**Kick-off: mini high-voltage servo with metal gears**

Our customer is a model-aircraft brand that sells online. It needs a mini digital servo for the ailerons of 1.6 m aerobatic models. Most of its returns are stripped gears and burnt-out motors from jammed surfaces, so abuse matters as much as the ratings.

**Performance**
- Supply 6 to 8.4 V. At 7.4 V: 1.06 N m stalled, and 0.09 s for 60°.
- Hold 0.3 N m continuously, and survive a surface jammed for five minutes.
- A 1 to 2 ms pulse, neutral at 1.5 ms, commands 60° each way.
- No more than 1° of free play at the arm.
- Turning the arm by hand with the power off must not damage anything inside.

**Fit**
- Airframe opening 36.5 x 15.5 mm, with a notch for the lead at one end, 6 mm wide and 2 mm deep.
- Four mounting holes, 42.8 mm apart lengthwise and 7.6 mm across, for screws up to 2.5 mm.
- At most 45 mm high, arm screw included, and 50 g.
- Customers fit their own arms, 12 to 25 mm long, on the usual 25-tooth spline, 5.9 mm across, with an M3 screw. We supply the screw but no arm.
- Universal three-pin servo plug, 2.54 mm pitch.

**Life in the model**
- Engine vibration, hard landings and damp air. It needn't be waterproof.
- An owner should be able to replace a stripped gear without a soldering iron.
- The brand's red must show on the case and not rub off.

**Making it**
We expect 20,000 a year. It is a middle-priced product: buyers pay for metal gears, but they compare prices. We are a small-parts shop that machines, moulds and cuts gears. No machine here can cut a spline as fine as the arm's, and final assembly and wire soldering are done by hand.

---

## What a jammed surface does

The ratings are at 7.4 V, but the parts must survive 8.4 V, where stall torque rises to about 1.2 N m. On a 25 mm arm that is 1.2 / 0.025 = 48 N; on a 12 mm arm it is 100 N. I size the structure for 1.2 N m and the motor's heat for 0.3 N m.

The speed is 60° / 0.09 s = 667°/s, or 111 rpm.

## A 15 mm motor in a 15.5 mm slot

The opening allows a case 15 mm wide, with 0.25 mm free each side.

| Choice | Options | Decision |
|---|---|---|
| Motor | 12.4 mm, inside 1.3 mm walls; or 15 mm, as wide as the case | 15 mm. The small one has (12.4/15)² = 68% of the section |
| Rotor | Iron-cored or coreless | Coreless: the output feels rotor inertia times 203² |
| Gear axes | All in a row, or stacked on two axes beside the output | Stacked. A row needs 31.4 mm between axes plus 14 mm at its ends, 45 mm in all |
| Stages | Three or four | Four. With three, each is 5.9:1, and a 12-tooth, module 0.5 pinion needs a wheel 35 mm across |
| Position sensor | Magnetic, or potentiometer | Potentiometer. The main board is 12.7 mm from the shaft's end, too far for a chip to sense a magnet there |
| Middle case | Plastic or aluminium | Aluminium: it carries heat from the motor and keeps the axes in place |

The 15.1 mm motor bore breaks through both side walls. Left alone, it would end in feather edges, so I cut 5 mm windows there, which leave edges 0.38 mm thick.

The motor turns at 22,700 rpm on 7.4 V, and 22,700 / 111 asks for about 204:1. It stalls at 7.6 mN m through lead and bridge.

## 203:1 in a room 13.4 mm wide

| Mesh | Teeth | Module | Pressure angle | Wheel face |
|---|---|---|---|---|
| 1 | 7:41 | 0.3 | 20° | 0.7 mm |
| 2 | 10:40 | 0.3 | 20° | 0.85 mm |
| 3 | 10:40 | 0.3 | 25° | 2.2 mm |
| 4 | 12:26 | 0.5 | 25° | 2.5 mm |

This gives 203:1. With 69% efficiency assumed, stall torque is 7.6 mN m x 203 x 0.69 = 1.06 N m.

The first and third gears share a fixed pin between motor and output. The second turns over the motor on its own journals, in a bridge that straddles the motor pinion and in a bush in the top cover. Wheels that overlap are at least 0.35 mm apart.

Play matters most at the slow end. The tooth backlashes are 0.04, 0.04, 0.03 and 0.02 mm from motor to output. Referred to the arm they add 0.01 + 0.04 + 0.13 + 0.18 = 0.36°. Pin and journal play brings the estimate to 0.7°. The bridge's pegs slide with 0.01 mm of play, which lets the second gear shift by 0.02 mm at its wheel and 0.006 mm at its pinion, together less than 0.05° at the arm.

The middle pin is 1.99 mm across. Treating the third gear's two tooth forces as point loads, it bends at no more than 138 N x 4.1 mm / 0.77 mm³ = 730 MPa, so it is bearing steel hardened to 60 HRC. Brass bushes hold its ends.

## The output shaft

At 1.2 N m the last mesh pushes with 1.2 / 0.00589 = 204 N. A single upper bearing would take 98 N of this. With the pushrod square to it, a 25 mm arm adds 48 x 14.35 / 10.3 = 67 N, so the sum is at most 165 N against a static rating of 218 N; but a 12 mm arm makes it 98 + 139 = 237 N. At 60° of travel a rod that keeps its direction pulls twice as hard, and even a 25 mm arm gives 98 + 134 = 232 N.

The boss has no room for a larger bearing, so two MR106 sit one on the other. From a 12 mm arm at 60° the pair takes (204 x 4.95 + 200 x 16.85) / 11.55 = 379 N, against 2 x 218 = 436 N. The top one takes more than its neighbour: on a stiff shaft in three equally stiff bearings, 404 N / 3 + 1269 N mm x 5.1 mm / 92 mm² = 205 N. The lower bearing, rated at 225 N, sees at most (204 x 6.6 + 200 x 5.3) / 11.55 = 208 N.

A full shoulder for the upper bearings would hit the third wheel: 3.4 + 6.14 mm exceeds the 9.2 mm between axes. The shoulder therefore stands on one side only, which never turns to that wheel.

A lug under the output wheel meets hard stops 85° from neutral, inside the potentiometer's 110° each way. The potentiometer's slit shaft springs into a flatted socket, without play, and slides out when the gear is lifted.

## Current and heat

Stall on 8.4 V draws about 2.85 A; the motor bridge is rated at 5 A. The controller ends each pulse at 3 A, and after about two seconds of stall lowers the limit to 0.85 A. That still gives 0.85 A x 3.0 mN m/A x 203 x 0.69, or just over 0.35 N m.

## How each piece is made

| Piece | Material | Process and what it asks |
|---|---|---|
| Middle case | Aluminium 6061-T6 | Milled from flat bar in two set-ups, anodised red; 2.1 mm bay corners pass a 4 mm cutter |
| Top, bottom covers | PBT-GF30 | Injection moulded with draft. PBT doesn't swell with damp, so seats keep their centres |
| Gears and pinions | 16MnCr5 | Turned, hobbed, case-hardened, most fits ground; the hob needs run-out |
| Output gear | 16MnCr5, nickel plated | Metal injection moulded with its spline, then hobbed and ground |
| Bridge | Zinc | Die-cast; pegs milled and bore reamed in one holding |
| Middle pin | 100Cr6 | Turned, hardened, ground |
| Lower, upper, pinion bushes | Brass C360 | Turned, reamed; the last two knurled and moulded into the top cover |
| Third bush | Phosphor bronze | Turned, reamed |
| Mounting and lead grommets | NBR | Compression moulded |
| Eyelets | Brass C260 | Headed |
| Label | PET | Die-cut |
| Board | FR4 | Four layers, 15.2 x 13.2 mm |

Bought: motor, potentiometer, 684 and MR106 bearings, screws, plug and wire.

## Wires, assembly and repair

The flat three-wire lead passes through a rubber grommet whose slot is 0.25 mm tighter than the lead, to keep a tug off the solder. The motor and potentiometer wires are 22 to 23 mm long. The board can be soldered beside the case, and the loops fold in with it.

1. Press the lower bush, pin and lower bearing into the case.
2. Fit the motor and potentiometer from below, then the lead grommet and board.
3. From above: first gear, bridge, second gear, output gear, third gear, with grease.
4. Fit both covers, then four screws from below, then label, grommets and eyelets.
5. Start the arm screw in its thread, so that it ships with the servo.

With those four screws out, the top cover comes off and the third, output and second gears lift out. The bridge follows, and then the first gear. Pressed in, the bridge would trap that gear, so its pegs slide in their holes; the second gear and top cover hold it down.

The motor pinion is bonded to its shaft. The motor is therefore sold as a spare with its pinion on and its board, potentiometer and lead already soldered, to be changed as one from below. The third and second gears come out first, as the second covers the motor's two screws.

## Check against the brief

- **Torque and speed at 7.4 V:** 1.06 N m by calculation, with nothing to spare, so it isn't shown until the efficiency is known. At free-running speed 60° takes 60 / (22,700 / 203 x 6) = 0.0894 s, which leaves no time for run-up: from rest, 0.09 s is missed. That needs a faster motor with no less torque. The efficiency and the motor's run-up time are to be tested.
- **0.3 N m held:** just over 0.35 N m by calculation; temperature to be tested.
- **Five-minute jam:** to be tested. Tooth flanks of the last two meshes are estimated at 1900 to 2100 MPa in full stall. That suits short stalls only, which is one more reason for the current limit. The stress at the tooth roots, which decides whether they strip, must be worked out before release.
- **Supply, pulse and travel:** 60° each way is met, inside the 85° stops. 6 to 8.4 V isn't shown: the voltage ratings of bridge, gate driver and regulator are still to be fixed. The response to the pulse is set in the controller and is to be tested.
- **Free play:** about 0.75° estimated against 1°, sliding bridge included; to be tested.
- **Turning by hand:** the stops protect the potentiometer; hard knocks on teeth and lug are to be tested.
- **Opening:** met for the case, 35.5 x 15 mm. The lead grommet stands 2.1 mm out of its end, where the gap and the notch leave 2.5 mm, but with the 1.1 mm lead bent against it, it needs 3.2 mm. Its nose must be at least 0.7 mm shorter; easing the bent lead through is then to be tested.
- **Mounting holes, spline, arm screw and plug:** met, with holes 42.8 x 7.6 mm apart, 25 teeth on 5.9 mm, M3 and 2.54 mm pitch. The eyelets' bore is 2.8 mm, for screws up to 2.5 mm.
- **Height and mass:** met, 41.1 mm over the arm screw as shipped, against 45 mm, and 43 g against 50 g.
- **Arms of 12 to 25 mm:** not shown yet for the shortest. On 8.4 V a stalled 12 mm arm at 60° puts 379 N on the two upper bearings, against 436 N, and at most 208 N on the lower one, against 225 N. This takes the rod to be 2 mm below the shaft's end; 1 mm higher, the lower bearing reaches its rating. The customer must be asked how high the arms hold the rod; if higher, the bearings must go further apart or the stall current come down. How evenly the three bearings share the load, and how the boss's 0.85 mm wall bears it, are to be tested.
- **Vibration and landings:** screwed down, the grommets' flanges are squeezed by 12%; to be tested.
- **Damp:** PBT, plating and grease suit it; to be tested. The motor windows leave the servo unsealed, which the brief allows.
- **Gear replacement:** met. Four gears lift out from above, the first once the bridge is off; the motor pinion is changed with the motor, which comes as a spare with everything soldered.
- **Red case:** anodised; rubbing to be tested.
- **Price:** not costed; parts and hand work must be, for 20,000 a year, before release.

design.py (build123d, millimetres) builds the pieces and their assembly, and ends with product, the parts list, where each made piece names the folder of its shop programs. Its other words: bodies: what moves as one, the first standing still; joins: how the copies of a body hold; joints: a tree, each at 0 in the pose drawn; couples: gears, screws, belts and cables; cables: drawn only; order: each copy with the way it comes from, and how far; show: about six seconds of the product at work; yearly: how many are made in a year; spec: the ratings, loads, sizes and flows of such a product; drives: what moves each axis; tools: tool points with their payload; tolerances: datums, sizes and fits that matter, by piece. Part 1 of 2:

FILE: design.py
"""Mini digital high-voltage servo with metal gears: 6 to 8.4 V, 1.06 N m and 0.09 s for 60 degrees at 7.4 V."""
import math
from collections import namedtuple

from build123d import *


# Case
LENGTH, WIDTH, HEIGHT = 35.5, 15, 37.15
BASE_H, CASE_H, TOP_H = 3.6, 16, 9.6  # bottom cover, middle case, top cover to its shoulder
DECK = BASE_H + CASE_H  # the gear deck above the floor
CORNER_R = 1
DRAFT = 0.6
LEAD_IN, INNER_R = 0.3, 0.4
SCREW_X, SCREW_Y, SCREW_FREE = 16.1, 5.9, 1.6
SCREW_L, SCREW_PILOT, SCREW_PILOT_DEPTH = 22, 1.15, 8.4

# Axes
OUTPUT_X = 7.85
TRAVEL, STOP_ANGLE = 60, 85  # each way from neutral: commanded, and to the hard stop

# The four meshes, 203:1 in all: module, pressure angle, centre distance, backlash, and the teeth, shift and tip diameter of pinion and wheel
# The fast two have room for run-out; the slow two are cut close, and with the play of pins and pegs leave 0.75 degrees at the output
MESHES = [(0.3, 20, 7.2, 0.04, (7, 0.6, 2.95), (41, -0.6, 12.54)),
          (0.3, 20, 7.5, 0.04, (10, 0.75, 3.95), (40, -0.75, 12.15)),
          (0.3, 25, 7.5, 0.03, (10, 0.55, 3.84), (40, -0.55, 12.27)),
          (0.5, 25, 9.2, 0.02, (12, 0.3, 7.3), (26, -0.85, 12.9))]
HOB_DEPTH, HOB_TIP_R = 1.25, 0.38  # in modules
Gear = namedtuple("Gear", "module angle teeth shift tip thinning")
PINIONS = [Gear(module, angle, *pinion, 0) for module, angle, _, _, pinion, _ in MESHES]
WHEELS = [Gear(module, angle, *wheel, backlash) for module, angle, _, backlash, _, wheel in MESHES]
SPACING = [mesh[2] for mesh in MESHES]
MIDDLE_X = OUTPUT_X - SPACING[3]
MOTOR_X, SECOND_X = MIDDLE_X - SPACING[0], MIDDLE_X - SPACING[1]

# Gear train, heights above the deck
END_PLAY, COVER_PLAY, EDGE, TOOTH_LEAD_IN = 0.02, 0.1, 0.1, 0.2  # on the thrust faces; under the moulded cover; broken edges; tooth ends that slide into mesh
BORE, PIN_PLAY, FAST_PLAY = 2, 0.01, 0.03  # the reamed bores; the play of ground pins and journals in them, and of the fast first pinion
PIN_D = BORE - PIN_PLAY
PIN_PRESS, BUSH_PRESS, SEAT_PRESS, THIRD_PRESS = 0.01, 0.02, 0.016, 0.022  # interference; the wheels sit H6/s5 on their pinions
WHEEL_FACE = [0.7, 0.85, 2.2, 2.5]
BUSH_D, BUSH_L, BUSH_FLANGE_D, BUSH_FLANGE, BUSH_SEAT_DEPTH = 4, 1, 4.8, 0.15, 1.1  # the lower bush and its blind seat, whose floor stops the pin
WHEEL_Z = [BUSH_FLANGE + END_PLAY, 1.25, 5.35, 2.45]  # wheels that overlap are 0.35 or more apart
TRAIN_TOP = WHEEL_Z[2] + WHEEL_FACE[2]
SEAT_Z, BUSH_TOP = 7.8, 9.5  # the top cover's bosses, and the ends of the bushes in them
UPPER_BUSH_D, UPPER_BUSH_L, PINION_BUSH_D, PINION_BUSH_L = 5, BUSH_TOP - TRAIN_TOP - COVER_PLAY, 4, BUSH_TOP - SEAT_Z
PIN_TOP = BUSH_TOP - COVER_PLAY
MIDDLE_PIN_L = PIN_TOP + BUSH_SEAT_DEPTH
MOTOR_PINION_Z, MOTOR_PINION_FACE, BOND_PLAY = -0.5, 1.55, 0.02  # set flush with the shaft's end in retaining compound, as a press would crack so small a hard hub
SEAT_D, THIRD_SEAT_D, LINER_D, LINER_BORE = 3, 4.8, 3, 2.02  # where the first two wheels and the third sit on their pinions; the third pinion's bronze bush
FIRST_L, FIRST_COLLAR_D, FIRST_COLLAR = WHEEL_Z[3] - END_PLAY - WHEEL_Z[0], 2.65, 0.15  # the third bush runs on the first pinion's plain collar
HUB_D, HUB_TOP, NECK_D, NECK_TOP, HOLLOW_D, HOLLOW_TOP = 7, 3.9, 5, 5, 5.5, 3  # the second gear's stepped hub, hollow over the bridge
JOURNAL_Z, SECOND_Z, SECOND_TOP = 1.5, 2.9, SEAT_Z - COVER_PLAY  # the second pinion's lower end and its two shoulders
THIRD_PINION_FACE, THIRD_L = WHEEL_Z[2] - WHEEL_Z[3], TRAIN_TOP - WHEEL_Z[3]

# Output gear and its bearings
LOWER_BEARING, UPPER_BEARING = (4, 9, 2.5), (6, 10, 2.5)  # 684 and MR106, static ratings 225 and 218 N: bore, outside, width
UPPER_COUNT = 2  # one on the other, as a 12 mm arm overloads a single one
LOWER_SEAT_D, UPPER_SEAT_D = LOWER_BEARING[1] - 0.01, UPPER_BEARING[1] - 0.06  # light press in aluminium and in plastic; the shaft is ground h5 and slides in
LOWER_COLLAR_D, UPPER_COLLAR_D, WAIST_D = 5, 6.8, 5.6  # the waist clears the third wheel
SPLINE = Gear(0.225, 30, 25, 0.4, 5.9, 0.015)  # 25T servo spline
SPLINE_Z, SPLINE_TOP = 12.9, HEIGHT - DECK
ARM_THREAD, ARM_THREAD_DEPTH, ARM_SCREW_L, ARM_SCREW_GAP = 3, 7, 6, 2.3  # M3; the gap under the head is for an arm, which isn't supplied
ARM_CORE_D, ARM_CORE_Z = 2.5, 5  # the tap hole goes on to core out the hub
SOCKET_D, SOCKET_W, SOCKET_DEPTH, SOCKET_LEAD_IN = 2.7, 1.6, 2.2, 0.2  # for the potentiometer's flats
LUG_W, LUG_Z, STOP_R = 1.4, 0.3, 4.7  # the stop lug under the wheel

# Bridge over the motor pinion
BRIDGE_FOOT_D, BRIDGE_FOOT, BRIDGE_BOSS_D, BRIDGE_H, BRIDGE_DRAFT = 6.6, 0.9, 5, SECOND_Z - END_PLAY, 2
PEG_D, PEG_L, PEG_R, PEG_ANGLE, PEG_PAD_D = 2, 1.25, 4.2, 135, 3.4
PEG_PLAY = 0.01  # the pegs slide, so that the first gear can be changed
DIAMOND_W, DIAMOND_LAND = 1.8, 0.6  # the second peg is a diamond: over its points, along the line of the pegs, and its two lands across that line
PINION_ROOM_D, WHEEL_ROOM_R, BRIDGE_ROOF = 3.4, 6.5, 1.4

# Motor
MOTOR_D, CAN_L, CAP_L = 15, 14.5, 0.7
MOTOR_SHAFT_D, NOSE_D, NOSE_H, MOTOR_PCD, MOTOR_THREAD_DEPTH = 1, 5, 0.5, 10, 2.2
TAG_X, TAG_Y, TAG_L = 4, 4.2, 1.3
SMALL_SCREW_D, SMALL_SCREW_PITCH, SMALL_SCREW_L, SMALL_SCREW_FREE = 1.6, 0.35, 3, 1.7  # M1.6
SUNK_HEAD_D, SUNK_HEAD_EDGE = 3, 0.25  # ISO 7046
COUNTERSINK_D = SUNK_HEAD_D + 2 * SUNK_HEAD_EDGE

# Middle case
DECK_T, WINDOW_W = 1.4, 5
MOTOR_BORE = MOTOR_D + 0.1
LAND_H, LAND_PLAY, LAND_GAP = 2, 0.05, (-15.2, 5.2)  # the lands locate the top cover
TRACK_W = 2  # the stop lug's track, and its notch over a tapped hole
BAY_X0, BAY_X1, BAY_W, BAY_DEPTH, BAY_CORNER, BAY_R = 0, 16.65, 12.4, 12.5, 19.7, 2.1  # room for board and potentiometer
REBATE_W, BOARD_T, BOARD_X1, BOARD_PLAY = 13.4, 0.8, 15.3, 0.1
POT_PILOT_D, POT_SCREW_R, POT_SCREW_ANGLE = 7, 6.8, 35
POT_D, POT_H, POT_EAR_D, POT_EAR, POT_SHAFT_D, POT_TAG_X, POT_TAG_PITCH, POT_TAG_L = 9.6, 4, 3, 0.8, 2.5, -3.4, 1.8, 1.2
POT_FLATS, POT_FLATS_L, POT_SLIT_W, POT_SLIT_L = 1.65, 2, 0.6, 2.8  # the slit shaft springs into its socket without backlash, and slides in it with about 1 N

# Top cover, heights above its rim
TOP_CORNER_R, TOP_EDGE_R = 0.7, 0.3
SIDE_WALL, END_WALL, ROOF, ROOM_CORNER = 0.8, 1, 1, 19.95
TAB_SPAN, TAB_W, TAB_Z, TAB_T, TAB_R, TAB_EDGE_R = 49.3, 14.9, 0.6, 2.2, 2, 0.2
MOUNT_X, MOUNT_Y, TAB_SEAT_D, TAB_SLOT, TAB_SLOT_R = 21.4, 3.8, 5, 2.7, 0.25
PAD_H, PAD_R, PAD_END, PAD_END_W, PAD_SHOULDER, PAD_SHOULDER_W, PAD_END_H, PAD_FALL = 0.8, 7, -15.7, 5, -13.7, 9.6, 0.45, -11.5
BOSS_D, BOSS_H, SHAFT_HOLE = 11.7, 3.3, 6.3
LABEL_END, LABEL_END_W, LABEL_HORN, LABEL_HORN_W, LABEL_ARC_R, LABEL_DEPTH, LABEL_T, LABEL_MARGIN = -11, 8.4, 4.7, 11, 6.7, 0.15, 0.1, 0.15
SEAT_RING_D, BEARING_RELIEF_D, BEARING_RELIEF = 12.2, 9, 0.1
COVER_BUSHES = [(MIDDLE_X, UPPER_BUSH_D), (SECOND_X, PINION_BUSH_D)]  # each is moulded into a boss of twice its diameter

# Bottom cover
RELIEF_X, RELIEF_Y, RELIEF_H, RELIEF_R, NOTCH_Z = 14.1, 3.6, 2, 0.5, 2.8
FLOOR, TRAY_L, TRAY_END_L, TRAY_END_W, TONGUE_PLAY = 1, 26, 33.3, 5.4, 0.1

# Grommets and eyelets
GROMMET_W, GROMMET_FLANGE, GROMMET_GROOVE, GROMMET_R = 6.8, 1.3, 2.8, 1
GROMMET_BORE, GROMMET_MOUTH, GROMMET_MOUTH_DEPTH = 3.1, 3.7, 1.2  # the eyelet stretches the bore, and its rim stands free in the mouth
EYELET_D, EYELET_BORE, EYELET_L, EYELET_FLANGE_D, EYELET_FLANGE = 3.4, 2.8, 4.5, 5.8, 0.4  # screwed down to the eyelet, the flanges are squeezed by 12%
LEAD_Z, WIRE_D = 5.7, 1.1
OUTLET_FLANGE_W, OUTLET_FLANGE_H, OUTLET_FLANGE, OUTLET_NOSE_L = 5.4, 3.3, 0.8, 1.3
OUTLET_NECK_W, OUTLET_NECK_H, OUTLET_GRIP = 4.6, 2.5, 0.25  # the slot is tighter than the lead, and takes a pull off the solder
OUTLET_WALL = LENGTH / 2 - BAY_X1

# Plug: universal three-pin servo plug
PLUG_L, PLUG_W, PLUG_T, PLUG_PITCH, CONTACT_W = 14, 7.9, 2.6, 2.54, 1.6
PLUG_AT, PLUG_HEADING, PLUG_RISE = (107.5, -24, 7), -78, 24

# Board: the holes for the wires
BOARD_LEAD_X, BOARD_LEAD_PITCH, LEAD_ARCH = 9, 1.9, (12.3, 6.4)  # the lead arches over the board to its holes
BOARD_MOTOR_X, BOARD_MOTOR_Y, MOTOR_LOOP_X, MOTOR_LOOP_R, MOTOR_LOOP_Z = 1.5, 4.2, -8, 3, {-1: 1.45, 1: 2.3}
BOARD_POT_X, BOARD_POT_Y, BOARD_POT_PITCH, POT_LOOP_R, POT_LOOP_Z, POT_LOOP_PITCH = 11, -5.1, 1.4, 4.9, 8.5, 0.65

LOW = (Align.CENTER, Align.CENTER, Align.MIN)
HIGH = (Align.CENTER, Align.CENTER, Align.MAX)
SCREW_PLACES = [(i * SCREW_X, j * SCREW_Y) for i in (-1, 1) for j in (-1, 1)]
MOUNT_PLACES = [(i * MOUNT_X, j * MOUNT_Y) for i in (-1, 1) for j in (-1, 1)]
MOTOR_SCREW_PLACES = [(MOTOR_X, j * MOTOR_PCD / 2) for j in (-1, 1)]


def polar(r, angle, x=0):
    return x + r * math.cos(math.radians(angle)), r * math.sin(math.radians(angle))


POT_SCREW_PLACES = [polar(POT_SCREW_R, POT_SCREW_ANGLE + a, OUTPUT_X) for a in (0, 180)]
PEG_PLACES = [polar(PEG_R, j * PEG_ANGLE, MOTOR_X) for j in (-1, 1)]
TRACK_ANGLE = STOP_ANGLE - math.degrees((TRACK_W - LUG_W) / 2 / STOP_R)


def tooth_gaps(gear, z):
    """What a hob takes out of the blank, at the height z: involute flanks, and the fillets that its rounded tips leave. A tooth stays on +x."""
    module, alpha = gear.module, math.radians(gear.angle)
    pitch, gap = module * gear.teeth / 2, module * (math.pi / 2 - 2 * gear.shift * math.tan(alpha)) + gear.thinning
    base, depth = pitch * math.cos(alpha), (HOB_DEPTH - gear.shift) * module
    hob_tip = gap / 2 - depth * math.tan(alpha)  # half its width
    corner = math.cos(alpha) / (1 - math.sin(alpha))
    round_r = min(HOB_TIP_R * module, hob_tip * corner)

    def fillet_point(slope):
        lead = (depth - round_r) / math.tan(slope)
        across, out = lead + round_r * math.cos(slope), pitch - depth + round_r * (1 - math.sin(slope))
        return math.hypot(across, out), (hob_tip - round_r / corner - lead) / pitch + math.atan2(across, out)

    def flank_point(roll):
        return base * math.hypot(1, roll), gap / (2 * pitch) - math.tan(alpha) + alpha + roll - math.atan(roll)

    root = [(pitch - depth, 0), fillet_point(math.pi / 4), fillet_point(alpha)]
    first, last = (math.sqrt((r / base) ** 2 - 1) for r in (root[-1][0], gear.tip / 2 + 0.02))
    flank = [root[-1]] + [flank_point(first + (last - first) * k / 6) for k in range(1, 7)]
    with BuildSketch(mode=Mode.PRIVATE) as one:
        with BuildLine():
            for side in (-1, 1):
                ThreePointArc([polar(r, side * math.degrees(angle)) for r, angle in root])
                Spline([polar(r, side * math.degrees(angle)) for r, angle in flank])
            ThreePointArc([polar(flank[-1][0], side * math.degrees(flank[-1][1])) for side in (-1, 0, 1)])
        make_face()
    with BuildSketch(Plane.XY.offset(z), mode=Mode.PRIVATE) as gaps:
        with PolarLocations(0, gear.teeth, 180 / gear.teeth):
            add(one.sketch)
    return gaps.sketch


def section(points):
    """A half section (radius, height) to be revolved about z."""
    with BuildSketch(Plane.XZ, mode=Mode.PRIVATE) as half:
        with BuildLine():
            Polyline(points, close=True)
        make_face()
    return half.sketch


def room_corners(inset=0):
    """The inside of the top cover at its rim; the cut corners hold the case screws."""
    x, y, corner = LENGTH / 2 - END_WALL - inset, WIDTH / 2 - SIDE_WALL - inset, ROOM_CORNER - inset * math.sqrt(2)
    quarter = [(x, corner - x), (corner - y, y)]
    upper = quarter + [(-u, v) for u, v in reversed(quarter)]
    return upper + [(u, -v) for u, v in reversed(upper)]


def bay_corners(width):
    """The electronics bay; its cut corners pass the case screws."""
    side = [(BAY_X1, BAY_CORNER - BAY_X1), (BAY_CORNER - width / 2, width / 2), (BAY_X0, width / 2)]
    return side + [(x, -y) for x, y in reversed(side)]


def board_corners():
    y, corner = REBATE_W / 2 - BOARD_PLAY, BAY_CORNER - BOARD_PLAY * math.sqrt(2)
    side = [(BOARD_X1, corner - BOARD_X1), (corner - y, y), (BAY_X0 + BOARD_PLAY, y)]
    return side + [(u, -v) for u, v in reversed(side)]


def diamond_corners():
    """Where the four flats of the bridge's diamond peg meet; the peg's diameter cuts the long corners back to the lands."""
    land = math.sqrt((PEG_D - PEG_PLAY) ** 2 - DIAMOND_LAND ** 2) / 2
    reach, (x, y) = land * DIAMOND_W / (DIAMOND_W - DIAMOND_LAND), PEG_PLACES[1]
    return [(x - reach, y), (x, y - DIAMOND_W / 2), (x + reach, y), (x, y + DIAMOND_W / 2)]


def label_outline(inset=0):
    """A tapered field whose wide end is hollowed round the boss."""
    with BuildSketch(mode=Mode.PRIVATE) as field:
        end, end_y, horn_y = LABEL_END + inset, LABEL_END_W / 2 - inset, LABEL_HORN_W / 2 - inset
        Polygon((end, -end_y), (LABEL_HORN, -horn_y), (LABEL_HORN, horn_y), (end, end_y), align=None)
        with Locations((OUTPUT_X, 0)):
            Circle(LABEL_ARC_R + inset, mode=Mode.SUBTRACT)
        fillet(field.vertices().group_by(Axis.X)[0], 1 - inset)
        fillet(field.vertices().group_by(Axis.X)[-1], 0.7 - inset)
    return field.sketch


def make_top_cover():
    pad_top, bearing_top = TOP_H + PAD_H, SEAT_Z + UPPER_COUNT * UPPER_BEARING[2]
    with BuildPart(mode=Mode.PRIVATE) as pad:
        reach = math.hypot(OUTPUT_X - PAD_SHOULDER, PAD_SHOULDER_W / 2)
        tangent = math.degrees(math.atan2(PAD_SHOULDER_W / 2, PAD_SHOULDER - OUTPUT_X) - math.acos(PAD_R / reach))
        with BuildSketch(Plane.XY.offset(TOP_H)):
            with BuildLine():
                Polyline(polar(PAD_R, tangent, OUTPUT_X), (PAD_SHOULDER, PAD_SHOULDER_W / 2), (PAD_END, PAD_END_W / 2),
                         (PAD_END, -PAD_END_W / 2), (PAD_SHOULDER, -PAD_SHOULDER_W / 2), polar(PAD_R, -tangent, OUTPUT_X))
                ThreePointArc([polar(PAD_R, a, OUTPUT_X) for a in (-tangent, 0, tangent)])
            make_face()
        extrude(amount=PAD_H)
        with BuildSketch(Plane.XZ):  # the pad falls away toward the motor end
            with BuildLine():
                fall = TangentArc((PAD_FALL, pad_top), (PAD_END, TOP_H + PAD_END_H), tangent=(-1, 0))
                Polyline(fall @ 1, (PAD_END, pad_top + 1), (PAD_FALL, pad_top + 1), fall @ 0)
            make_face()
        extrude(amount=WIDTH, both=True, mode=Mode.SUBTRACT)
        fillet([e for e in pad.edges() if e.bounding_box().min.Z > TOP_H + 0.1 and e.bounding_box().size.X > 0.1], 0.15)
    with BuildPart(mode=Mode.PRIVATE) as tabs:
        with BuildSketch(Plane.XY.offset(TAB_Z)):
            RectangleRounded(TAB_SPAN, TAB_W, TAB_R)
        extrude(amount=TAB_T, taper=DRAFT)
        with BuildSketch(Plane.XY.offset(TAB_Z)):
            with Locations(MOUNT_PLACES):
                Circle(TAB_SEAT_D / 2)
            with Locations([(math.copysign(TAB_SPAN / 2, x), y) for x, y in MOUNT_PLACES]):
                Rectangle(TAB_SEAT_D, TAB_SLOT)
        extrude(amount=TAB_T, mode=Mode.SUBTRACT)
        corners = [e for e in tabs.edges() if e.bounding_box().size.Z > TAB_T / 2 and abs(abs(abs(e.center().Y) - MOUNT_Y) - TAB_SLOT / 2) < 0.01]
        fillet(corners, TAB_SLOT_R)
        fillet(tabs.edges().group_by(Axis.Z)[-1], TAB_EDGE_R)
    with BuildPart() as cover:
        with BuildSketch():
            RectangleRounded(LENGTH, WIDTH, TOP_CORNER_R)
        extrude(amount=TAB_Z)
        with BuildSketch(Plane.XY.offset(TAB_Z)):
            RectangleRounded(LENGTH, WIDTH, TOP_CORNER_R)
        extrude(amount=TOP_H - TAB_Z, taper=DRAFT)
        fillet(cover.edges().group_by(Axis.Z)[-1], TOP_EDGE_R)
        add(tabs.part)
        add(pad.part)
        with Locations((OUTPUT_X, 0, pad_top)):
            Cone(BOSS_D / 2, BOSS_D / 2 - BOSS_H * math.tan(math.radians(DRAFT)), BOSS_H, align=LOW)
        fillet(cover.edges().group_by(Axis.Z)[-1], 0.2)
        extrude(label_outline().moved(Pos(Z=pad_top)), amount=-LABEL_DEPTH, mode=Mode.SUBTRACT)
        with BuildSketch():  # gear room
            Polygon(*room_corners(), align=None)
        extrude(amount=TOP_H - ROOF, taper=DRAFT, mode=Mode.SUBTRACT)
        fillet(cover.edges().filter_by(Plane.XY).filter_by_position(Axis.Z, TOP_H - ROOF - 0.01, TOP_H - ROOF + 0.01), INNER_R)
        with BuildSketch(Plane.XY.offset(SEAT_Z)):  # the bearing seat and the bushes' bosses run into one another
            for x, d in [(OUTPUT_X, SEAT_RING_D)] + [(x, 2 * d) for x, d in COVER_BUSHES]:
                with Locations((x, 0)):
                    Circle(d / 2)
        extrude(amount=TOP_H - ROOF - SEAT_Z)
        with Locations((OUTPUT_X, 0, SEAT_Z)):
            Cylinder(UPPER_SEAT_D / 2, bearing_top - SEAT_Z, align=LOW, mode=Mode.SUBTRACT)
            Cone(UPPER_SEAT_D / 2 + LEAD_IN, UPPER_SEAT_D / 2, LEAD_IN, align=LOW, mode=Mode.SUBTRACT)
            Cylinder(BEARING_RELIEF_D / 2, bearing_top + BEARING_RELIEF - SEAT_Z, align=LOW, mode=Mode.SUBTRACT)
            Cylinder(SHAFT_HOLE / 2, TOP_H, align=LOW, mode=Mode.SUBTRACT)
        for x, d in COVER_BUSHES:
            with Locations((x, 0, BUSH_TOP)):
                Cone(d / 2, d / 2 - EDGE, EDGE, align=HIGH, mode=Mode.SUBTRACT)
            with Locations((x, 0, SEAT_Z)):
                Cylinder(d / 2, BUSH_TOP - SEAT_Z - EDGE, align=LOW, mode=Mode.SUBTRACT)
        with Locations(SCREW_PLACES):
            Cone(SCREW_PILOT / 2, SCREW_PILOT / 2 - SCREW_PILOT_DEPTH * math.tan(math.radians(DRAFT)), SCREW_PILOT_DEPTH, align=LOW, mode=Mode.SUBTRACT)
            Cone(SCREW_FREE / 2, SCREW_FREE / 2 - LEAD_IN, LEAD_IN, align=LOW, mode=Mode.SUBTRACT)
    return cover.part


def make_label():
    with BuildPart() as label:
        extrude(label_outline(LABEL_MARGIN), amount=LABEL_T)
    return label.part


def make_middle_case():
    with BuildPart() as case:
        with BuildSketch():
            RectangleRounded(LENGTH, WIDTH, CORNER_R)
        extrude(amount=CASE_H)
        with BuildSketch(Plane.XY.offset(CASE_H)):  # a land at each end enters the top cover
            Polygon(*room_corners(LAND_PLAY), align=None)
        extrude(amount=LAND_H)
        chamfer(case.edges().group_by(Axis.Z)[-1], LEAD_IN)
        with Locations((sum(LAND_GAP) / 2, 0, CASE_H)):
            Box(LAND_GAP[1] - LAND_GAP[0], WIDTH, LAND_H, align=LOW, mode=Mode.SUBTRACT)
        with BuildSketch(Plane.XY.offset(CASE_H)):  # the ends of this track are the hard stops
            with BuildLine():
                track = CenterArc((OUTPUT_X, 0), STOP_R, -TRACK_ANGLE, 2 * TRACK_ANGLE, mode=Mode.PRIVATE)
            SlotArc(track, TRACK_W)
            with Locations(polar((STOP_R + POT_SCREW_R) / 2, POT_SCREW_ANGLE, OUTPUT_X)):
                SlotCenterToCenter(POT_SCREW_R - STOP_R, TRACK_W, rotation=POT_SCREW_ANGLE)
        extrude(amount=LAND_H, mode=Mode.SUBTRACT)
        with Locations((MOTOR_X, 0)):  # the motor is as wide as the case
            Cylinder(MOTOR_BORE / 2, CASE_H - DECK_T, align=LOW, mode=Mode.SUBTRACT)
            Box(WINDOW_W, WIDTH, CASE_H - DECK_T, align=LOW, mode=Mode.SUBTRACT)
            Cone(MOTOR_BORE / 2 + EDGE, MOTOR_BORE / 2, EDGE, align=LOW, mode=Mode.SUBTRACT)
        for width, depth in ((BAY_W, BAY_DEPTH), (REBATE_W, BOARD_T + BOARD_PLAY)):
            with BuildSketch() as bay:
                Polygon(*bay_corners(width), align=None)
                fillet(bay.vertices(), BAY_R)
            extrude(amount=depth, mode=Mode.SUBTRACT)
        with Locations((LENGTH / 2, 0)):  # notch for the lead
            Box(4 * OUTLET_WALL, OUTLET_NECK_W, LEAD_Z + OUTLET_NECK_H / 2 - BASE_H, align=LOW, mode=Mode.SUBTRACT)
        with Locations((OUTPUT_X, 0, CASE_H + LAND_H)):
            Cylinder(LOWER_SEAT_D / 2, LAND_H + LOWER_BEARING[2], align=HIGH, mode=Mode.SUBTRACT)
            Cone(LOWER_SEAT_D / 2, LOWER_SEAT_D / 2 + LEAD_IN, LEAD_IN, align=HIGH, mode=Mode.SUBTRACT)
        with BuildSketch():
            for places, d in ((SCREW_PLACES, SCREW_FREE), (POT_SCREW_PLACES, SMALL_SCREW_D), ([(OUTPUT_X, 0)], POT_PILOT_D)):
                with Locations(places):
                    Circle(d / 2)
        extrude(amount=CASE_H + LAND_H, mode=Mode.SUBTRACT)
        with Locations((MIDDLE_X, 0, CASE_H)):
            Cylinder(BUSH_D / 2, BUSH_SEAT_DEPTH, align=HIGH, mode=Mode.SUBTRACT)
            Cone(BUSH_D / 2, BUSH_D / 2 + 2 * EDGE, 2 * EDGE, align=HIGH, mode=Mode.SUBTRACT)
        with Locations([(x, y, CASE_H) for x, y in MOTOR_SCREW_PLACES]):
            CounterSinkHole(SMALL_SCREW_FREE / 2, COUNTERSINK_D / 2, DECK_T, 90)
        for places, d, lead_in in (([(MOTOR_X, 0)], NOSE_D, EDGE), (PEG_PLACES, PEG_D, 2 * EDGE)):
            with Locations([(x, y, CASE_H) for x, y in places]):
                CounterSinkHole(d / 2, d / 2 + lead_in, DECK_T, 90)
    return case.part


def make_bottom_cover():
    with BuildPart() as cover:
        with BuildSketch(Plane.XY.offset(BASE_H)):
            RectangleRounded(LENGTH, WIDTH, CORNER_R)
        extrude(amount=BASE_H, dir=(0, 0, -1), taper=1)
        with BuildSketch():  # reliefs for the screw heads
            with Locations([(math.copysign(RELIEF_X + 3, x), math.copysign(RELIEF_Y + 3, y)) for x, y in SCREW_PLACES]):
                RectangleRounded(6, 6, CORNER_R)
        extrude(amount=RELIEF_H, mode=Mode.SUBTRACT)
        steps = [e for e in cover.edges().filter_by(GeomType.LINE) if abs(e.center().Z - RELIEF_H / 2) < 0.01]
        fillet([e for e in steps if abs(e.center().X) > LENGTH / 2 - 0.1 or abs(e.center().Y) > WIDTH / 2 - 0.1], RELIEF_R)
        fillet(cover.edges().group_by(Axis.Z)[0], 0.2)
        with BuildSketch(Plane.XY.offset(FLOOR)):  # room under board and motor
            RectangleRounded(TRAY_L, BAY_W, CORNER_R)
            RectangleRounded(TRAY_END_L, TRAY_END_W, CORNER_R)
        extrude(amount=BASE_H, mode=Mode.SUBTRACT)
        fillet(cover.faces().filter_by(Plane.XY).sort_by(Axis.Z)[1].edges(), INNER_R)
        with Locations((MOTOR_X, 0, NOTCH_Z)):  # the motor's end cap locates the cover
            Cylinder(MOTOR_BORE / 2, BASE_H, align=LOW, mode=Mode.SUBTRACT)
            Box(WINDOW_W, WIDTH, BASE_H, align=LOW, mode=Mode.SUBTRACT)
        with Locations((LENGTH / 2 - OUTLET_WALL / 2, 0, BASE_H)):  # this tongue clocks it, and shuts the lead's notch
            Box(OUTLET_WALL, OUTLET_NECK_W - 2 * TONGUE_PLAY, LEAD_Z - OUTLET_NECK_H / 2 - BASE_H, align=LOW)
        chamfer(cover.edges().group_by(Axis.Z)[-1].filter_by(Axis.X), LEAD_IN)
        with Locations(SCREW_PLACES):
            Cylinder(SCREW_FREE / 2, BASE_H, align=LOW, mode=Mode.SUBTRACT)
    return cover.part


def make_bridge():
    """Carries the second pinion over the motor's. Its milled pegs slide into the deck, and the second pinion and the top cover keep it from coming out.
    The round peg locates it; the diamond peg only clocks it, and so takes up the scatter of the holes' distance."""
    with BuildPart() as bridge:
        with BuildSketch():
            Polygon((MOTOR_X, 0), *reversed(PEG_PLACES), align=None)
            offset(amount=PEG_PAD_D / 2)
            with Locations((MOTOR_X, 0)):
                Circle(BRIDGE_FOOT_D / 2)
        extrude(amount=BRIDGE_FOOT, taper=BRIDGE_DRAFT)
        with BuildSketch(Plane.XY.offset(BRIDGE_FOOT)):
            with Locations((SECOND_X, 0)):
                Circle(BRIDGE_BOSS_D / 2)
        extrude(amount=BRIDGE_H - BRIDGE_FOOT, taper=BRIDGE_DRAFT)
        with Locations(PEG_PLACES):
            Cylinder((PEG_D - PEG_PLAY) / 2, PEG_L, align=HIGH)
        chamfer(bridge.edges().group_by(Axis.Z)[0], LEAD_IN)
        with BuildSketch():  # flats of the diamond peg
            with Locations(PEG_PLACES[1]):
                Circle(PEG_PAD_D / 2)
            Polygon(*diamond_corners(), align=None, mode=Mode.SUBTRACT)
        extrude(amount=-PEG_L, mode=Mode.SUBTRACT)
        with BuildSketch():  # room for the motor pinion, open toward the first wheel
            with Locations((MOTOR_X, 0)):
                Circle(PINION_ROOM_D / 2)
            with Locations((MIDDLE_X, 0)):
                Circle(WHEEL_ROOM_R)
        extrude(amount=BRIDGE_ROOF, mode=Mode.SUBTRACT)
        with Locations((SECOND_X, 0, BRIDGE_H)):
            CounterSinkHole(BORE / 2, BORE / 2 + EDGE, BRIDGE_H, 90)
    return bridge.part


def make_lower_bush():
    """The flange is the first gear's thrust face."""
    r, bore = (BUSH_D + BUSH_PRESS) / 2, (PIN_D - PIN_PRESS) / 2
    with BuildPart() as bush:
        revolve(section([(bore, -BUSH_L), (r - EDGE, -BUSH_L), (r, EDGE - BUSH_L), (r, 0), (BUSH_FLANGE_D / 2, 0), (BUSH_FLANGE_D / 2, BUSH_FLANGE),
                         (bore + EDGE, BUSH_FLANGE), (bore, BUSH_FLANGE - EDGE)]), Axis.Z)
    return bush.part


def sleeve(d, length, lead_in, bore=BORE):
    """A plain bearing that a pin or journal enters from below."""
    with BuildPart() as bush:
        Cylinder(d / 2, length, align=LOW)
        chamfer(bush.edges().group_by(Axis.Z)[-1], EDGE)
        with Locations(Rot(X=180)):
            CounterSinkHole(bore / 2, bore / 2 + lead_in, length, 90)
    return bush.part


def make_upper_bush():
    # The diamond knurl that keys it into the top cover is drawn plain
    return sleeve(UPPER_BUSH_D, UPPER_BUSH_L, 2 * EDGE)


def make_pinion_bush():
    # The diamond knurl that keys it into the top cover is drawn plain
    return sleeve(PINION_BUSH_D, PINION_BUSH_L, EDGE)


def make_third_bush():
    """Reamed over size, since its own press fit and the third wheel's close its bore."""
    return sleeve(LINER_D + PIN_PRESS, THIRD_L, EDGE, LINER_BORE)


def make_middle_pin():
    with BuildPart() as pin:
        Cylinder(PIN_D / 2, MIDDLE_PIN_L, align=LOW)
        chamfer(pin.edges().filter_by(GeomType.CIRCLE), 2 * EDGE)
    return pin.part


def make_motor_pinion():
    with BuildPart() as gear:
        Cylinder(PINIONS[0].tip / 2, MOTOR_PINION_FACE, align=LOW)
        chamfer(gear.edges().group_by(Axis.Z)[-1], TOOTH_LEAD_IN)
        with Locations(Rot(X=180)):
            CounterSinkHole((MOTOR_SHAFT_D + BOND_PLAY) / 2, MOTOR_SHAFT_D / 2 + EDGE, MOTOR_PINION_FACE, 90)
        extrude(tooth_gaps(PINIONS[0], 0), amount=MOTOR_PINION_FACE, mode=Mode.SUBTRACT)
    return gear.part


def make_first_pinion():
    """The teeth run on through the seat, where their stubs grip the wheel like a knurl; it stops against the ends of the full teeth."""
    seat, tip, collar, top = (SEAT_D + SEAT_PRESS) / 2, PINIONS[1].tip / 2, FIRST_COLLAR_D / 2, FIRST_L - FIRST_COLLAR
    with BuildPart() as gear:
        revolve(section([(0, 0), (seat - EDGE, 0), (seat, EDGE), (seat, WHEEL_FACE[0]), (tip, WHEEL_FACE[0]), (tip, top - EDGE), (tip - EDGE, top),
                         (collar, top), (collar, FIRST_L), (0, FIRST_L)]), Axis.Z)
        with Locations(Rot(X=180)):
            CounterSinkHole((PIN_D + FAST_PLAY) / 2, (PIN_D + FAST_PLAY) / 2 + EDGE, FIRST_L, 90)
        extrude(tooth_gaps(PINIONS[1], 0), amount=top, mode=Mode.SUBTRACT)
    return gear.part


def plain_wheel(k, bore):
    """Its pinion enters from the chamfered side."""
    with BuildPart() as gear:
        Cylinder(WHEELS[k].tip / 2, WHEEL_FACE[k], align=LOW)
        Hole(bore / 2)
        chamfer(gear.edges().group_by(Axis.Z)[0], EDGE)
        extrude(tooth_gaps(WHEELS[k], 0), amount=WHEEL_FACE[k], mode=Mode.SUBTRACT)
    return gear.part


def make_first_gear():
    return plain_wheel(0, SEAT_D)


def make_second_pinion():
    """Solid, and cut on its own shaft. The stubs of its teeth grip the second gear's hub, as on the first pinion."""
    r, seat, tip, end = PIN_D / 2, (SEAT_D + SEAT_PRESS) / 2, PINIONS[2].tip / 2, 2 * EDGE
    with BuildPart() as gear:
        revolve(section([(0, JOURNAL_Z), (r - end, JOURNAL_Z), (r, JOURNAL_Z + end), (r, SECOND_Z), (seat - EDGE, SECOND_Z), (seat, SECOND_Z + EDGE), (seat, NECK_TOP),
                         (tip, NECK_TOP), (tip, SECOND_TOP - TOOTH_LEAD_IN), (tip - TOOTH_LEAD_IN, SECOND_TOP), (r, SECOND_TOP),
                         (r, PIN_TOP - LEAD_IN), (r - LEAD_IN, PIN_TOP), (0, PIN_TOP)]), Axis.Z)
        extrude(tooth_gaps(PINIONS[2], SECOND_Z), amount=SECOND_TOP - SECOND_Z, mode=Mode.SUBTRACT)
    return gear.part


def make_second_gear():
    """The wheel, with a stepped hub that reaches over the bridge to its pinion."""
    bore, tip, rim = SEAT_D / 2, WHEELS[1].tip / 2, WHEEL_Z[1] + WHEEL_FACE[1]
    with BuildPart() as gear:
        revolve(section([(HOLLOW_D / 2, WHEEL_Z[1]), (tip - EDGE, WHEEL_Z[1]), (tip, WHEEL_Z[1] + EDGE), (tip, rim), (HUB_D / 2, rim), (HUB_D / 2, HUB_TOP),
                         (NECK_D / 2, HUB_TOP), (NECK_D / 2, NECK_TOP - EDGE), (NECK_D / 2 - EDGE, NECK_TOP), (bore + 2 * EDGE, NECK_TOP), (bore, NECK_TOP - 2 * EDGE),
                         (bore, HOLLOW_TOP), (HOLLOW_D / 2, HOLLOW_TOP)]), Axis.Z)
        extrude(tooth_gaps(WHEELS[1], WHEEL_Z[1]), amount=WHEEL_FACE[1], mode=Mode.SUBTRACT)
    return gear.part


def make_third_pinion():
    """Above its teeth is the seat for the wheel, which stops against their ends."""
    with BuildPart() as gear:
        Cylinder(PINIONS[3].tip / 2, THIRD_PINION_FACE, align=LOW)
        Cylinder((THIRD_SEAT_D + THIRD_PRESS) / 2, THIRD_L, align=LOW)
        chamfer(gear.edges().group_by(Axis.Z)[-1], EDGE)
        chamfer(gear.edges().group_by(Axis.Z)[0], TOOTH_LEAD_IN)
        with Locations(Rot(X=180)):
            CounterSinkHole(LINER_D / 2, LINER_D / 2 + 2 * EDGE, THIRD_L, 90)
        extrude(tooth_gaps(PINIONS[3], 0), amount=THIRD_PINION_FACE, mode=Mode.SUBTRACT)
    return gear.part


def make_third_wheel():
    return plain_wheel(2, THIRD_SEAT_D)


def output_blank():
    """The output gear before its wheel is hobbed. No machine in the shop cuts a spline this fine, so it is moulded with the blank"""
    low, seat, spline, tip = LOWER_BEARING[0] / 2, UPPER_BEARING[0] / 2, SPLINE.tip / 2, WHEELS[3].tip / 2
    bottom, wheel_top, shoulder = -LOWER_BEARING[2], WHEEL_Z[3] + WHEEL_FACE[3], SEAT_Z - COVER_PLAY
    with BuildPart() as blank:
        revolve(section([(0, bottom), (low - 2 * EDGE, bottom), (low, bottom + 2 * EDGE), (low, 0), (LOWER_COLLAR_D / 2, 0), (LOWER_COLLAR_D / 2, WHEEL_Z[3]),
                         (tip, WHEEL_Z[3]), (tip, wheel_top - EDGE), (tip - EDGE, wheel_top), (WAIST_D / 2, wheel_top), (WAIST_D / 2, shoulder), (seat, shoulder),
                         (seat, SPLINE_Z - EDGE), (spline, SPLINE_Z), (spline, SPLINE_TOP - LEAD_IN), (spline - LEAD_IN, SPLINE_TOP), (0, SPLINE_TOP)]), Axis.Z)
        with BuildSketch(Plane.XY.offset(wheel_top)):  # the upper bearings' shoulder stands on the side that never turns to the third wheel
            Circle(UPPER_COLLAR_D / 2)
            Rectangle(UPPER_COLLAR_D, WAIST_D, align=(Align.MIN, Align.CENTER), mode=Mode.INTERSECT)
        extrude(amount=shoulder - wheel_top)
        extrude(tooth_gaps(SPLINE, SPLINE_Z), amount=SPLINE_TOP - SPLINE_Z, mode=Mode.SUBTRACT)
        with Locations((0, 0, SPLINE_TOP)):
            CounterSinkHole(ARM_THREAD / 2, ARM_THREAD / 2 + LEAD_IN, ARM_THREAD_DEPTH, 90)
            Hole(ARM_CORE_D / 2, SPLINE_TOP - ARM_CORE_Z)
        with BuildSketch(Plane.XY.offset(bottom)):
            Circle(SOCKET_D / 2)
            Rectangle(SOCKET_D + 1, SOCKET_W, mode=Mode.INTERSECT)
        extrude(amount=SOCKET_DEPTH, mode=Mode.SUBTRACT)
        chamfer(blank.faces().sort_by(Axis.Z)[0].inner_wires()[0].edges(), SOCKET_LEAD_IN)
        with BuildSketch(Plane.XY.offset(LUG_Z)):
            with Locations((STOP_R / 2, 0)):
                SlotCenterToCenter(STOP_R, LUG_W)
        extrude(amount=WHEEL_Z[3] - LUG_Z)
    return blank.part


def make_output_gear():
    with BuildPart() as gear:
        add(output_blank())
        extrude(tooth_gaps(WHEELS[3], WHEEL_Z[3]), amount=WHEEL_FACE[3], mode=Mode.SUBTRACT)
    return gear.part


def make_grommet():
    with BuildPart() as grommet:
        with BuildSketch(Plane.XY, Plane.XY.offset(GROMMET_FLANGE + GROMMET_GROOVE)):
            RectangleRounded(GROMMET_W, GROMMET_W, GROMMET_R)
        extrude(amount=GROMMET_FLANGE)
        fillet(grommet.edges().filter_by(Plane.XY), 0.2)
        Cylinder(TAB_SEAT_D / 2, 2 * GROMMET_FLANGE + GROMMET_GROOVE, align=LOW)
        Hole(GROMMET_BORE / 2)
        with Locations((0, 0, 2 * GROMMET_FLANGE + GROMMET_GROOVE)):
            Cylinder(GROMMET_MOUTH / 2, GROMMET_MOUTH_DEPTH, align=HIGH, mode=Mode.SUBTRACT)
        fillet(grommet.faces().sort_by(Axis.Z)[-1].inner_wires()[0].edges(), 0.2)
    return grommet.part


def make_eyelet():
    with BuildPart() as eyelet:
        Cylinder(EYELET_D / 2, EYELET_L, align=LOW)
        Cylinder(EYELET_FLANGE_D / 2, EYELET_FLANGE, align=HIGH)
        Hole(EYELET_BORE / 2)
        fillet(eyelet.edges().group_by(Axis.Z)[-1] + eyelet.edges().group_by(Axis.Z)[0], EDGE)
    return eyelet.part


def make_lead_grommet():
    """Along z, from the outside of the end wall."""
    with BuildPart() as grommet:
        with BuildSketch(Plane.XY, Plane.XY.offset(-OUTLET_WALL - OUTLET_FLANGE)):
            RectangleRounded(OUTLET_FLANGE_W, OUTLET_FLANGE_H, 0.4)
        extrude(amount=OUTLET_FLANGE)
        Box(OUTLET_NECK_W, OUTLET_NECK_H, OUTLET_WALL, align=HIGH)
        with BuildSketch(Plane.XY.offset(OUTLET_FLANGE)):
            RectangleRounded(OUTLET_NECK_W + 0.2, OUTLET_NECK_H + 0.2, 0.8)
        extrude(amount=OUTLET_NOSE_L, taper=13)
        with BuildSketch():
            SlotOverall(3 * WIRE_D - OUTLET_GRIP, WIRE_D - OUTLET_GRIP)
        extrude(amount=OUTLET_FLANGE + OUTLET_NOSE_L, both=True, mode=Mode.SUBTRACT)
    return grommet.part


def make_board():
    with BuildPart() as board:
        with BuildSketch() as outline:
            Polygon(*board_corners(), align=None)
            fillet(outline.vertices().group_by(Axis.X)[0] + outline.vertices().group_by(Axis.X)[1], BAY_R - BOARD_PLAY)
        extrude(amount=BOARD_T)
    return board.part


# Bought parts


def make_motor_can():
    with BuildPart() as can:
        Cylinder(MOTOR_D / 2, CAN_L, align=HIGH)
        chamfer(can.edges().group_by(Axis.Z)[-1], LEAD_IN)
        Cylinder(NOSE_D / 2 - 0.01, NOSE_H, align=LOW)
        with Locations((0, 0, NOSE_H)):
            Hole(MOTOR_SHAFT_D / 2 + 0.02, CAN_L)
        with PolarLocations(MOTOR_PCD / 2, 2, 90):
            Cylinder(SMALL_SCREW_D / 2, MOTOR_THREAD_DEPTH, align=HIGH, mode=Mode.SUBTRACT)
    return can.part


def make_motor_cap():
    with BuildPart() as cap:
        Cylinder(MOTOR_D / 2 - 0.05, CAP_L, align=HIGH)
        with Locations([(TAG_X, j * TAG_Y, -CAP_L) for j in (-1, 1)]):
            Box(1.2, 0.3, TAG_L, align=HIGH)
    return cap.part


def make_motor_shaft():
    with BuildPart() as shaft:
        with Locations((0, 0, DECK_T + MOTOR_PINION_Z + MOTOR_PINION_FACE)):
            Cylinder(MOTOR_SHAFT_D / 2, CAN_L + 1.9, align=HIGH)
        chamfer(shaft.edges().group_by(Axis.Z)[-1], EDGE)
    return shaft.part


def make_potentiometer():
    with BuildPart() as body:
        Cylinder(POT_D / 2, POT_H, align=HIGH)
        with BuildSketch():
            SlotCenterToCenter(2 * POT_SCREW_R, POT_EAR_D, rotation=POT_SCREW_ANGLE)
            with PolarLocations(POT_SCREW_R, 2, POT_SCREW_ANGLE):
                Circle(SMALL_SCREW_FREE / 2, mode=Mode.SUBTRACT)
        extrude(amount=-POT_EAR)
        Cylinder(POT_PILOT_D / 2 - 0.03, 0.7, align=LOW)
        chamfer(body.edges().group_by(Axis.Z)[-1], 0.2)
        with Locations([(POT_TAG_X, k * POT_TAG_PITCH, -POT_H) for k in (-1, 0, 1)]):
            Box(0.3, 0.9, POT_TAG_L, align=HIGH)
        with Locations((0, 0, 1 - POT_H)):
            Cylinder(POT_SHAFT_D / 2 + 0.02, POT_H, align=LOW, mode=Mode.SUBTRACT)
    return body.part

def make_potentiometer_shaft():
    flats = CASE_H - BAY_DEPTH - LOWER_BEARING[2] - LEAD_IN
    top = flats + POT_FLATS_L
    with BuildPart() as shaft:
        with Locations((0, 0, top)):
            Cylinder(POT_SHAFT_D / 2, top + POT_H - 1 - EDGE, align=HIGH)
        with Locations([(0, j * (POT_FLATS + 1) / 2, flats) for j in (-1, 1)]):
            Box(POT_SHAFT_D, 1, POT_FLATS_L, align=LOW, mode=Mode.SUBTRACT)
        chamfer(shaft.edges().group_by(Axis.Z)[-1], LEAD_IN)
        with Locations((0, 0, top)):
            Box(POT_SHAFT_D + 1, POT_SLIT_W, POT_SLIT_L, align=HIGH, mode=Mode.SUBTRACT)
    return shaft.part


def inner_ring(bore, outside, width):
    with BuildPart() as ring:
        Cylinder(bore / 2 + (outside - bore) / 8, width, align=LOW)
        Hole(bore / 2)
        chamfer(ring.edges().filter_by(GeomType.CIRCLE).group_by(SortBy.RADIUS)[0], EDGE)
    return ring.part


def outer_ring(bore, outside, width):
    # The balls and their cage are drawn as a recessed band
    r, inside, cage = outside / 2, outside / 2 - (outside - bore) / 8, bore / 2 + (outside - bore) / 8 + 0.03
    with BuildPart() as ring:
        revolve(section([(inside, 0), (r - EDGE, 0), (r, EDGE), (r, width - EDGE), (r - EDGE, width), (inside, width),
                         (inside, width - 0.4), (cage, width - 0.4), (cage, 0.4), (inside, 0.4)]), Axis.Z)
    return ring.part


def make_lower_inner_ring():
    return inner_ring(*LOWER_BEARING)


def make_lower_outer_ring():
    return outer_ring(*LOWER_BEARING)


def make_upper_inner_ring():
    return inner_ring(*UPPER_BEARING)


def make_upper_outer_ring():
    return outer_ring(*UPPER_BEARING)


def cross_recess(top, span, depth):
    with BuildPart(mode=Mode.PRIVATE) as recess:
        with BuildSketch(Plane.XY.offset(top - depth)):
            Rectangle(span, span / 4)
            Rectangle(span / 4, span)
        extrude(amount=depth)
    return recess.part


def make_case_screw():
    with BuildPart() as screw:
        Cylinder(2.7 / 2, 1.16, align=LOW)
        fillet(screw.edges().group_by(Axis.Z)[-1], 0.45)
        revolve(section([(0, 0), (0.7, 0), (0.7, 1.1 - SCREW_L), (0.15, -SCREW_L), (0, -SCREW_L)]), Axis.Z)
        add(cross_recess(1.16, 1.5, 0.7), mode=Mode.SUBTRACT)
    return screw.part


def make_motor_screw():
    r, head = SMALL_SCREW_D / 2, SUNK_HEAD_D / 2
    with BuildPart() as screw:
        revolve(section([(0, 0), (head, 0), (head, -SUNK_HEAD_EDGE), (r, r - head - SUNK_HEAD_EDGE), (r, 0.2 - SMALL_SCREW_L), (r - 0.2, -SMALL_SCREW_L), (0, -SMALL_SCREW_L)]), Axis.Z)
        add(cross_recess(0, 1.5, 0.6), mode=Mode.SUBTRACT)
    return screw.part


def make_potentiometer_screw():
    with BuildPart() as screw:
        Cylinder(2.5 / 2, 0.9, align=LOW)
        fillet(screw.edges().group_by(Axis.Z)[-1], 0.3)
        with Locations((0, 0, 0.9)):
            Box(5, 0.4, 0.9, mode=Mode.SUBTRACT)
        Cylinder(SMALL_SCREW_D / 2, SMALL_SCREW_L, align=HIGH)
        chamfer(screw.edges().group_by(Axis.Z)[0], 0.2)
    return screw.part


def make_arm_screw():
    r = ARM_THREAD / 2
    with BuildPart() as screw:
        with BuildSketch(Plane.XZ):
            with BuildLine():
                Polyline((1.3, 1.65), (0, 1.65), (0, -ARM_SCREW_L), (r - 0.35, -ARM_SCREW_L), (r, 0.35 - ARM_SCREW_L), (r, 0), (2.85, 0), (2.85, 0.25))
                RadiusArc((2.85, 0.25), (1.3, 1.65), -3.2)
            make_face()
        revolve(axis=Axis.Z)
        with BuildSketch(Plane.XY.offset(1.65)):
            RegularPolygon(1, 6, major_radius=False)
        extrude(amount=-1.1, mode=Mode.SUBTRACT)
        with Locations((0, 0, 1.65)):
            Cone(0.9, 1.25, 0.35, align=HIGH, mode=Mode.SUBTRACT)
    return screw.part


def make_plug_housing():
    """Along x from the face where the wires go in."""
    ways = [k * PLUG_PITCH for k in (-1, 0, 1)]
    with BuildPart() as housing:
        with Locations((PLUG_L / 2, 0, 0)):
            Box(PLUG_L, PLUG_W, PLUG_T)
        chamfer(housing.edges().filter_by(Axis.X).group_by(Axis.Z)[-1], 0.4)  # the bevels key the plug
        with Locations([(PLUG_L / 2 - 0.5, y, 0) for y in ways]):
            Box(PLUG_L - 1, CONTACT_W, CONTACT_W, mode=Mode.SUBTRACT)
        with Locations([(PLUG_L, y, 0) for y in ways]):
            Box(2, 1, 1, mode=Mode.SUBTRACT)
        with BuildSketch():  # a window and a latch tongue for each contact
            with Locations([(8.4, y) for y in ways]):
                Rectangle(4.6, CONTACT_W)
            with Locations([(7.5, y) for y in ways]):
                Rectangle(2.8, 1.1, mode=Mode.SUBTRACT)
        extrude(amount=PLUG_T, mode=Mode.SUBTRACT)
    return housing.part


def make_plug_contact():
    with BuildPart() as contact:
        with Locations((7, 0, 0)):
            Box(PLUG_L - 2, CONTACT_W, CONTACT_W)
        with Locations((PLUG_L - 3, 0, 0)):
            Box(5, 0.64, 0.64, mode=Mode.SUBTRACT)  # for a 0.64 square pin
    return contact.part


# The lead, 375 long: points on its middle wire, and how far the ribbon is twisted there
PLUG_PLACE = Pos(PLUG_AT) * Rot(Z=PLUG_HEADING) * Rot(Y=-PLUG_RISE)
LEAD_RUN = [((26, 0, 6.6), 35), ((32, 0, 5.6), 45), ((38, 0.2, 4.3), 50), ((45, 0.8, 3.7), 60), ((56, 3, 2.5), 115), ((67, 4, 1.3), 160), ((78, 3, 0.7), 180),
            ((91, 0, 0.7), 180), ((104, -5, 0.7), 180), ((110, -14, 0.7), 180), ((108, -24, 1.2), 160), ((102, -34, 2), 110), ((93, -37, 2), 90),
            ((83, -33, 2), 90), ((76, -23, 2), 90), ((74, -10, 3.5), 90), ((81, -2.5, 7), 90), ((92, -0.5, 9), 90), ((108, -5, 8), 90),
            ((118, -18, 5), 90), ((118, -29, 3), 90), ((110, -37, 2), 90), ((97, -40, 2), 90), ((79, -34, 3.5), 90), ((70, -19, 6), 90),
            ((69, -6, 7.5), 90), ((73, 3, 7), 90), ((83, 6, 5), 90), ((96, 3, 4), 110), ((102, -7, 4), 150), ((105.5, -16, 4.4), 175)]


def lead_wire(k):
    """k = -1 signal, 0 supply, 1 ground."""
    points = [Vector(LENGTH / 2 + 2, 0, LEAD_Z), *(Vector(p) for p, _ in LEAD_RUN), Vector(PLUG_AT)]
    way = [["case", [BOARD_LEAD_X, k * BOARD_LEAD_PITCH, BASE_H + BOARD_T], [0.55, 0, 1]],
           ["case", [LEAD_ARCH[0], k * (BOARD_LEAD_PITCH + WIRE_D) / 2, LEAD_ARCH[1]], [1, -0.15 * k, 0]]]
    way += [["case", [x, k * WIRE_D, LEAD_Z], [1, 0, 0]] for x in (BAY_X1 - OUTLET_FLANGE, LENGTH / 2 + OUTLET_FLANGE + OUTLET_NOSE_L)]
    for before, here, after, (_, twist) in zip(points, points[1:], points[2:], LEAD_RUN):
        along = ((here - before).normalized() + (after - here).normalized()).normalized()
        across = Vector(0, 0, 1).cross(along).normalized().rotate(Axis((0, 0, 0), along), -twist)
        way.append(["case", list(here + across * k * WIRE_D), list(along)])
    way += [["case", list((PLUG_PLACE * Pos(x, -k * PLUG_PITCH)).position), list(Plane(PLUG_PLACE).x_dir)] for x in (-0.5, 1)]
    return way


def motor_wire(j):
    """A flat loop under the motor, 23 long, lets the board come out and turn over; the two wires cross, one above the other."""
    z, turn = MOTOR_LOOP_Z[j], j * (TAG_Y - MOTOR_LOOP_R)
    return [["case", [MOTOR_X + TAG_X - 0.6, j * TAG_Y, DECK - DECK_T - CAN_L - CAP_L - TAG_L + 0.4], [-1, 0, 0]],
            ["case", [MOTOR_LOOP_X, j * TAG_Y, z], [-1, 0, 0]], ["case", [MOTOR_LOOP_X - MOTOR_LOOP_R, turn, z], [0, -j, 0]],
            ["case", [MOTOR_LOOP_X, turn - j * MOTOR_LOOP_R, z], [1, 0, 0]], ["case", [BOARD_MOTOR_X - 3, -j * (BOARD_MOTOR_Y - 1), MOTOR_LOOP_Z[-1]], [1, -0.35 * j, 0]],
            ["case", [BOARD_MOTOR_X, -j * BOARD_MOTOR_Y, BASE_H], [0.3, -0.1 * j, 1]]]


def potentiometer_wire(k):
    """A turn round the bay, about 22 long, lets the board come out and turn over."""
    z = POT_LOOP_Z + k * POT_LOOP_PITCH
    way = [["case", [OUTPUT_X + POT_TAG_X, k * POT_TAG_PITCH, BASE_H + BAY_DEPTH - POT_H - POT_TAG_L], [0, 0.5, -1]]]
    way += [["case", [*polar(POT_LOOP_R, angle, OUTPUT_X), z], [*polar(1, angle - 90), 0]] for angle in (80, 35, -10)]
    return way + [["case", [BOARD_POT_X - k * BOARD_POT_PITCH, BOARD_POT_Y, BASE_H + BOARD_T], [0, 0, -1]]]


if __name__ == "__main__":
    at_motor, at_second, at_middle, at_output = (Pos(x, 0, DECK) for x in (MOTOR_X, SECOND_X, MIDDLE_X, OUTPUT_X))
    flipped = Rot(X=180)
    at_potentiometer = Pos(OUTPUT_X, 0, BASE_H + BAY_DEPTH)
    grommet_z = DECK + TAB_Z - GROMMET_FLANGE
    grommet, eyelet, contact = make_grommet(), make_eyelet(), make_plug_contact()
    case_screw, motor_screw, potentiometer_screw = make_case_screw(), make_motor_screw(), make_potentiometer_screw()
    upper_inner_ring, upper_outer_ring = make_upper_inner_ring(), make_upper_outer_ring()
    assembly = Compound(children=[
        Pos(Z=BASE_H) * make_middle_case(),  # Middle case-1
        Pos(Z=DECK) * make_top_cover(),  # Top cover-1
        Pos(Z=0) * make_bottom_cover(),  # Bottom cover-1
        Pos(Z=DECK + TOP_H + PAD_H - LABEL_DEPTH) * make_label(),  # Label-1
        *[Pos(x, y, RELIEF_H) * flipped * case_screw for x, y in SCREW_PLACES],  # Case screw
        at_motor * Pos(Z=-DECK_T) * make_motor_can(),  # Motor can-1
        at_motor * Pos(Z=-DECK_T - CAN_L) * make_motor_cap(),  # Motor cap-1
        at_motor * Pos(Z=-DECK_T) * make_motor_shaft(),  # Motor shaft-1
        *[Pos(x, y, DECK) * motor_screw for x, y in MOTOR_SCREW_PLACES],  # Motor screw
        at_motor * Pos(Z=MOTOR_PINION_Z) * make_motor_pinion(),  # Motor pinion-1
        Pos(Z=DECK) * make_bridge(),  # Bridge-1
        at_middle * make_lower_bush(),  # Lower bush-1
        at_middle * Pos(Z=BUSH_TOP - UPPER_BUSH_L) * make_upper_bush(),  # Upper bush-1
        at_second * Pos(Z=SEAT_Z) * make_pinion_bush(),  # Pinion bush-1
        at_middle * Pos(Z=-BUSH_SEAT_DEPTH) * make_middle_pin(),  # Middle pin-1
        at_middle * Pos(Z=WHEEL_Z[0] + WHEEL_FACE[0]) * flipped * make_first_gear(),  # First gear-1
        at_middle * Pos(Z=WHEEL_Z[0]) * make_first_pinion(),  # First pinion-1
        at_second * Rot(Z=180 / WHEELS[1].teeth) * make_second_gear(),  # Second gear-1
        at_second * make_second_pinion(),  # Second pinion-1
        at_middle * Pos(Z=WHEEL_Z[2]) * Rot(Z=180 / WHEELS[2].teeth) * make_third_wheel(),  # Third wheel-1
        at_middle * Pos(Z=WHEEL_Z[3]) * Rot(Z=180 / PINIONS[3].teeth) * make_third_pinion(),  # Third pinion-1
        at_middle * Pos(Z=WHEEL_Z[3]) * make_third_bush(),  # Third bush-1
        at_output * make_output_gear(),  # Output gear-1
        at_output * Pos(Z=-LOWER_BEARING[2]) * make_lower_inner_ring(),  # Lower inner ring-1
        at_output * Pos(Z=-LOWER_BEARING[2]) * make_lower_outer_ring(),  # Lower outer ring-1
        *[at_output * Pos(Z=SEAT_Z + k * UPPER_BEARING[2]) * upper_inner_ring for k in range(UPPER_COUNT)],  # Upper inner ring
        *[at_output * Pos(Z=SEAT_Z + k * UPPER_BEARING[2]) * upper_outer_ring for k in range(UPPER_COUNT)],  # Upper outer ring
        Pos(OUTPUT_X, 0, HEIGHT + ARM_SCREW_GAP) * make_arm_screw(),  # Arm screw-1
        at_potentiometer * make_potentiometer(),  # Potentiometer-1
        at_potentiometer * make_potentiometer_shaft(),  # Potentiometer shaft-1
        *[Pos(x, y, BASE_H + BAY_DEPTH - POT_EAR) * flipped * potentiometer_screw for x, y in POT_SCREW_PLACES],  # Potentiometer screw
        Pos(Z=BASE_H) * make_board(),  # Board-1
        Pos(LENGTH / 2, 0, LEAD_Z) * Plane.YZ.location * make_lead_grommet(),  # Lead grommet-1
        *[Pos(x, y, grommet_z) * grommet for x, y in MOUNT_PLACES],  # Grommet
        *[Pos(x, y, grommet_z) * eyelet for x, y in MOUNT_PLACES],  # Eyelet
        PLUG_PLACE * make_plug_housing(),  # Plug housing-1
        *[PLUG_PLACE * Pos(Y=k * PLUG_PITCH) * contact for k in (-1, 0, 1)],  # Plug contact
    ])

MOTOR = "coreless DC motor 15 x 15, shaft 1, 7.4 V, 22700 rpm, stall 8 mN m at 2.65 A"
POTENTIOMETER = "servo potentiometer 5k linear, 220 deg, slit and flatted acetal shaft 2.5"
LOWER, UPPER = "ball bearing 684, open, 4 x 9 x 2.5", "ball bearing MR106, open, 6 x 10 x 2.5"
PLUG = "servo plug, 3-way, 2.54 mm pitch, crimp sockets, supply 8.4 V DC 3 A"
GEAR_STEEL, PIN_STEEL = "case-hardening steel 16MnCr5", "bearing steel 100Cr6"
BRASS, BRONZE = "brass C360", "phosphor bronze"
COVER_PLASTIC = "PBT-GF30"  # doesn't swell with damp, so the seats keep their centres
UP, DOWN = [0, 0, 1], [0, 0, -1]


def copies(name, count):
    return [f"{name}-{k + 1}" for k in range(count)]


def hinge(name, body, x, **more):
    return {"name": name, "type": "hinge", "on": "case", "moves": body, "at": [x, 0, DECK], "axis": UP, **more}
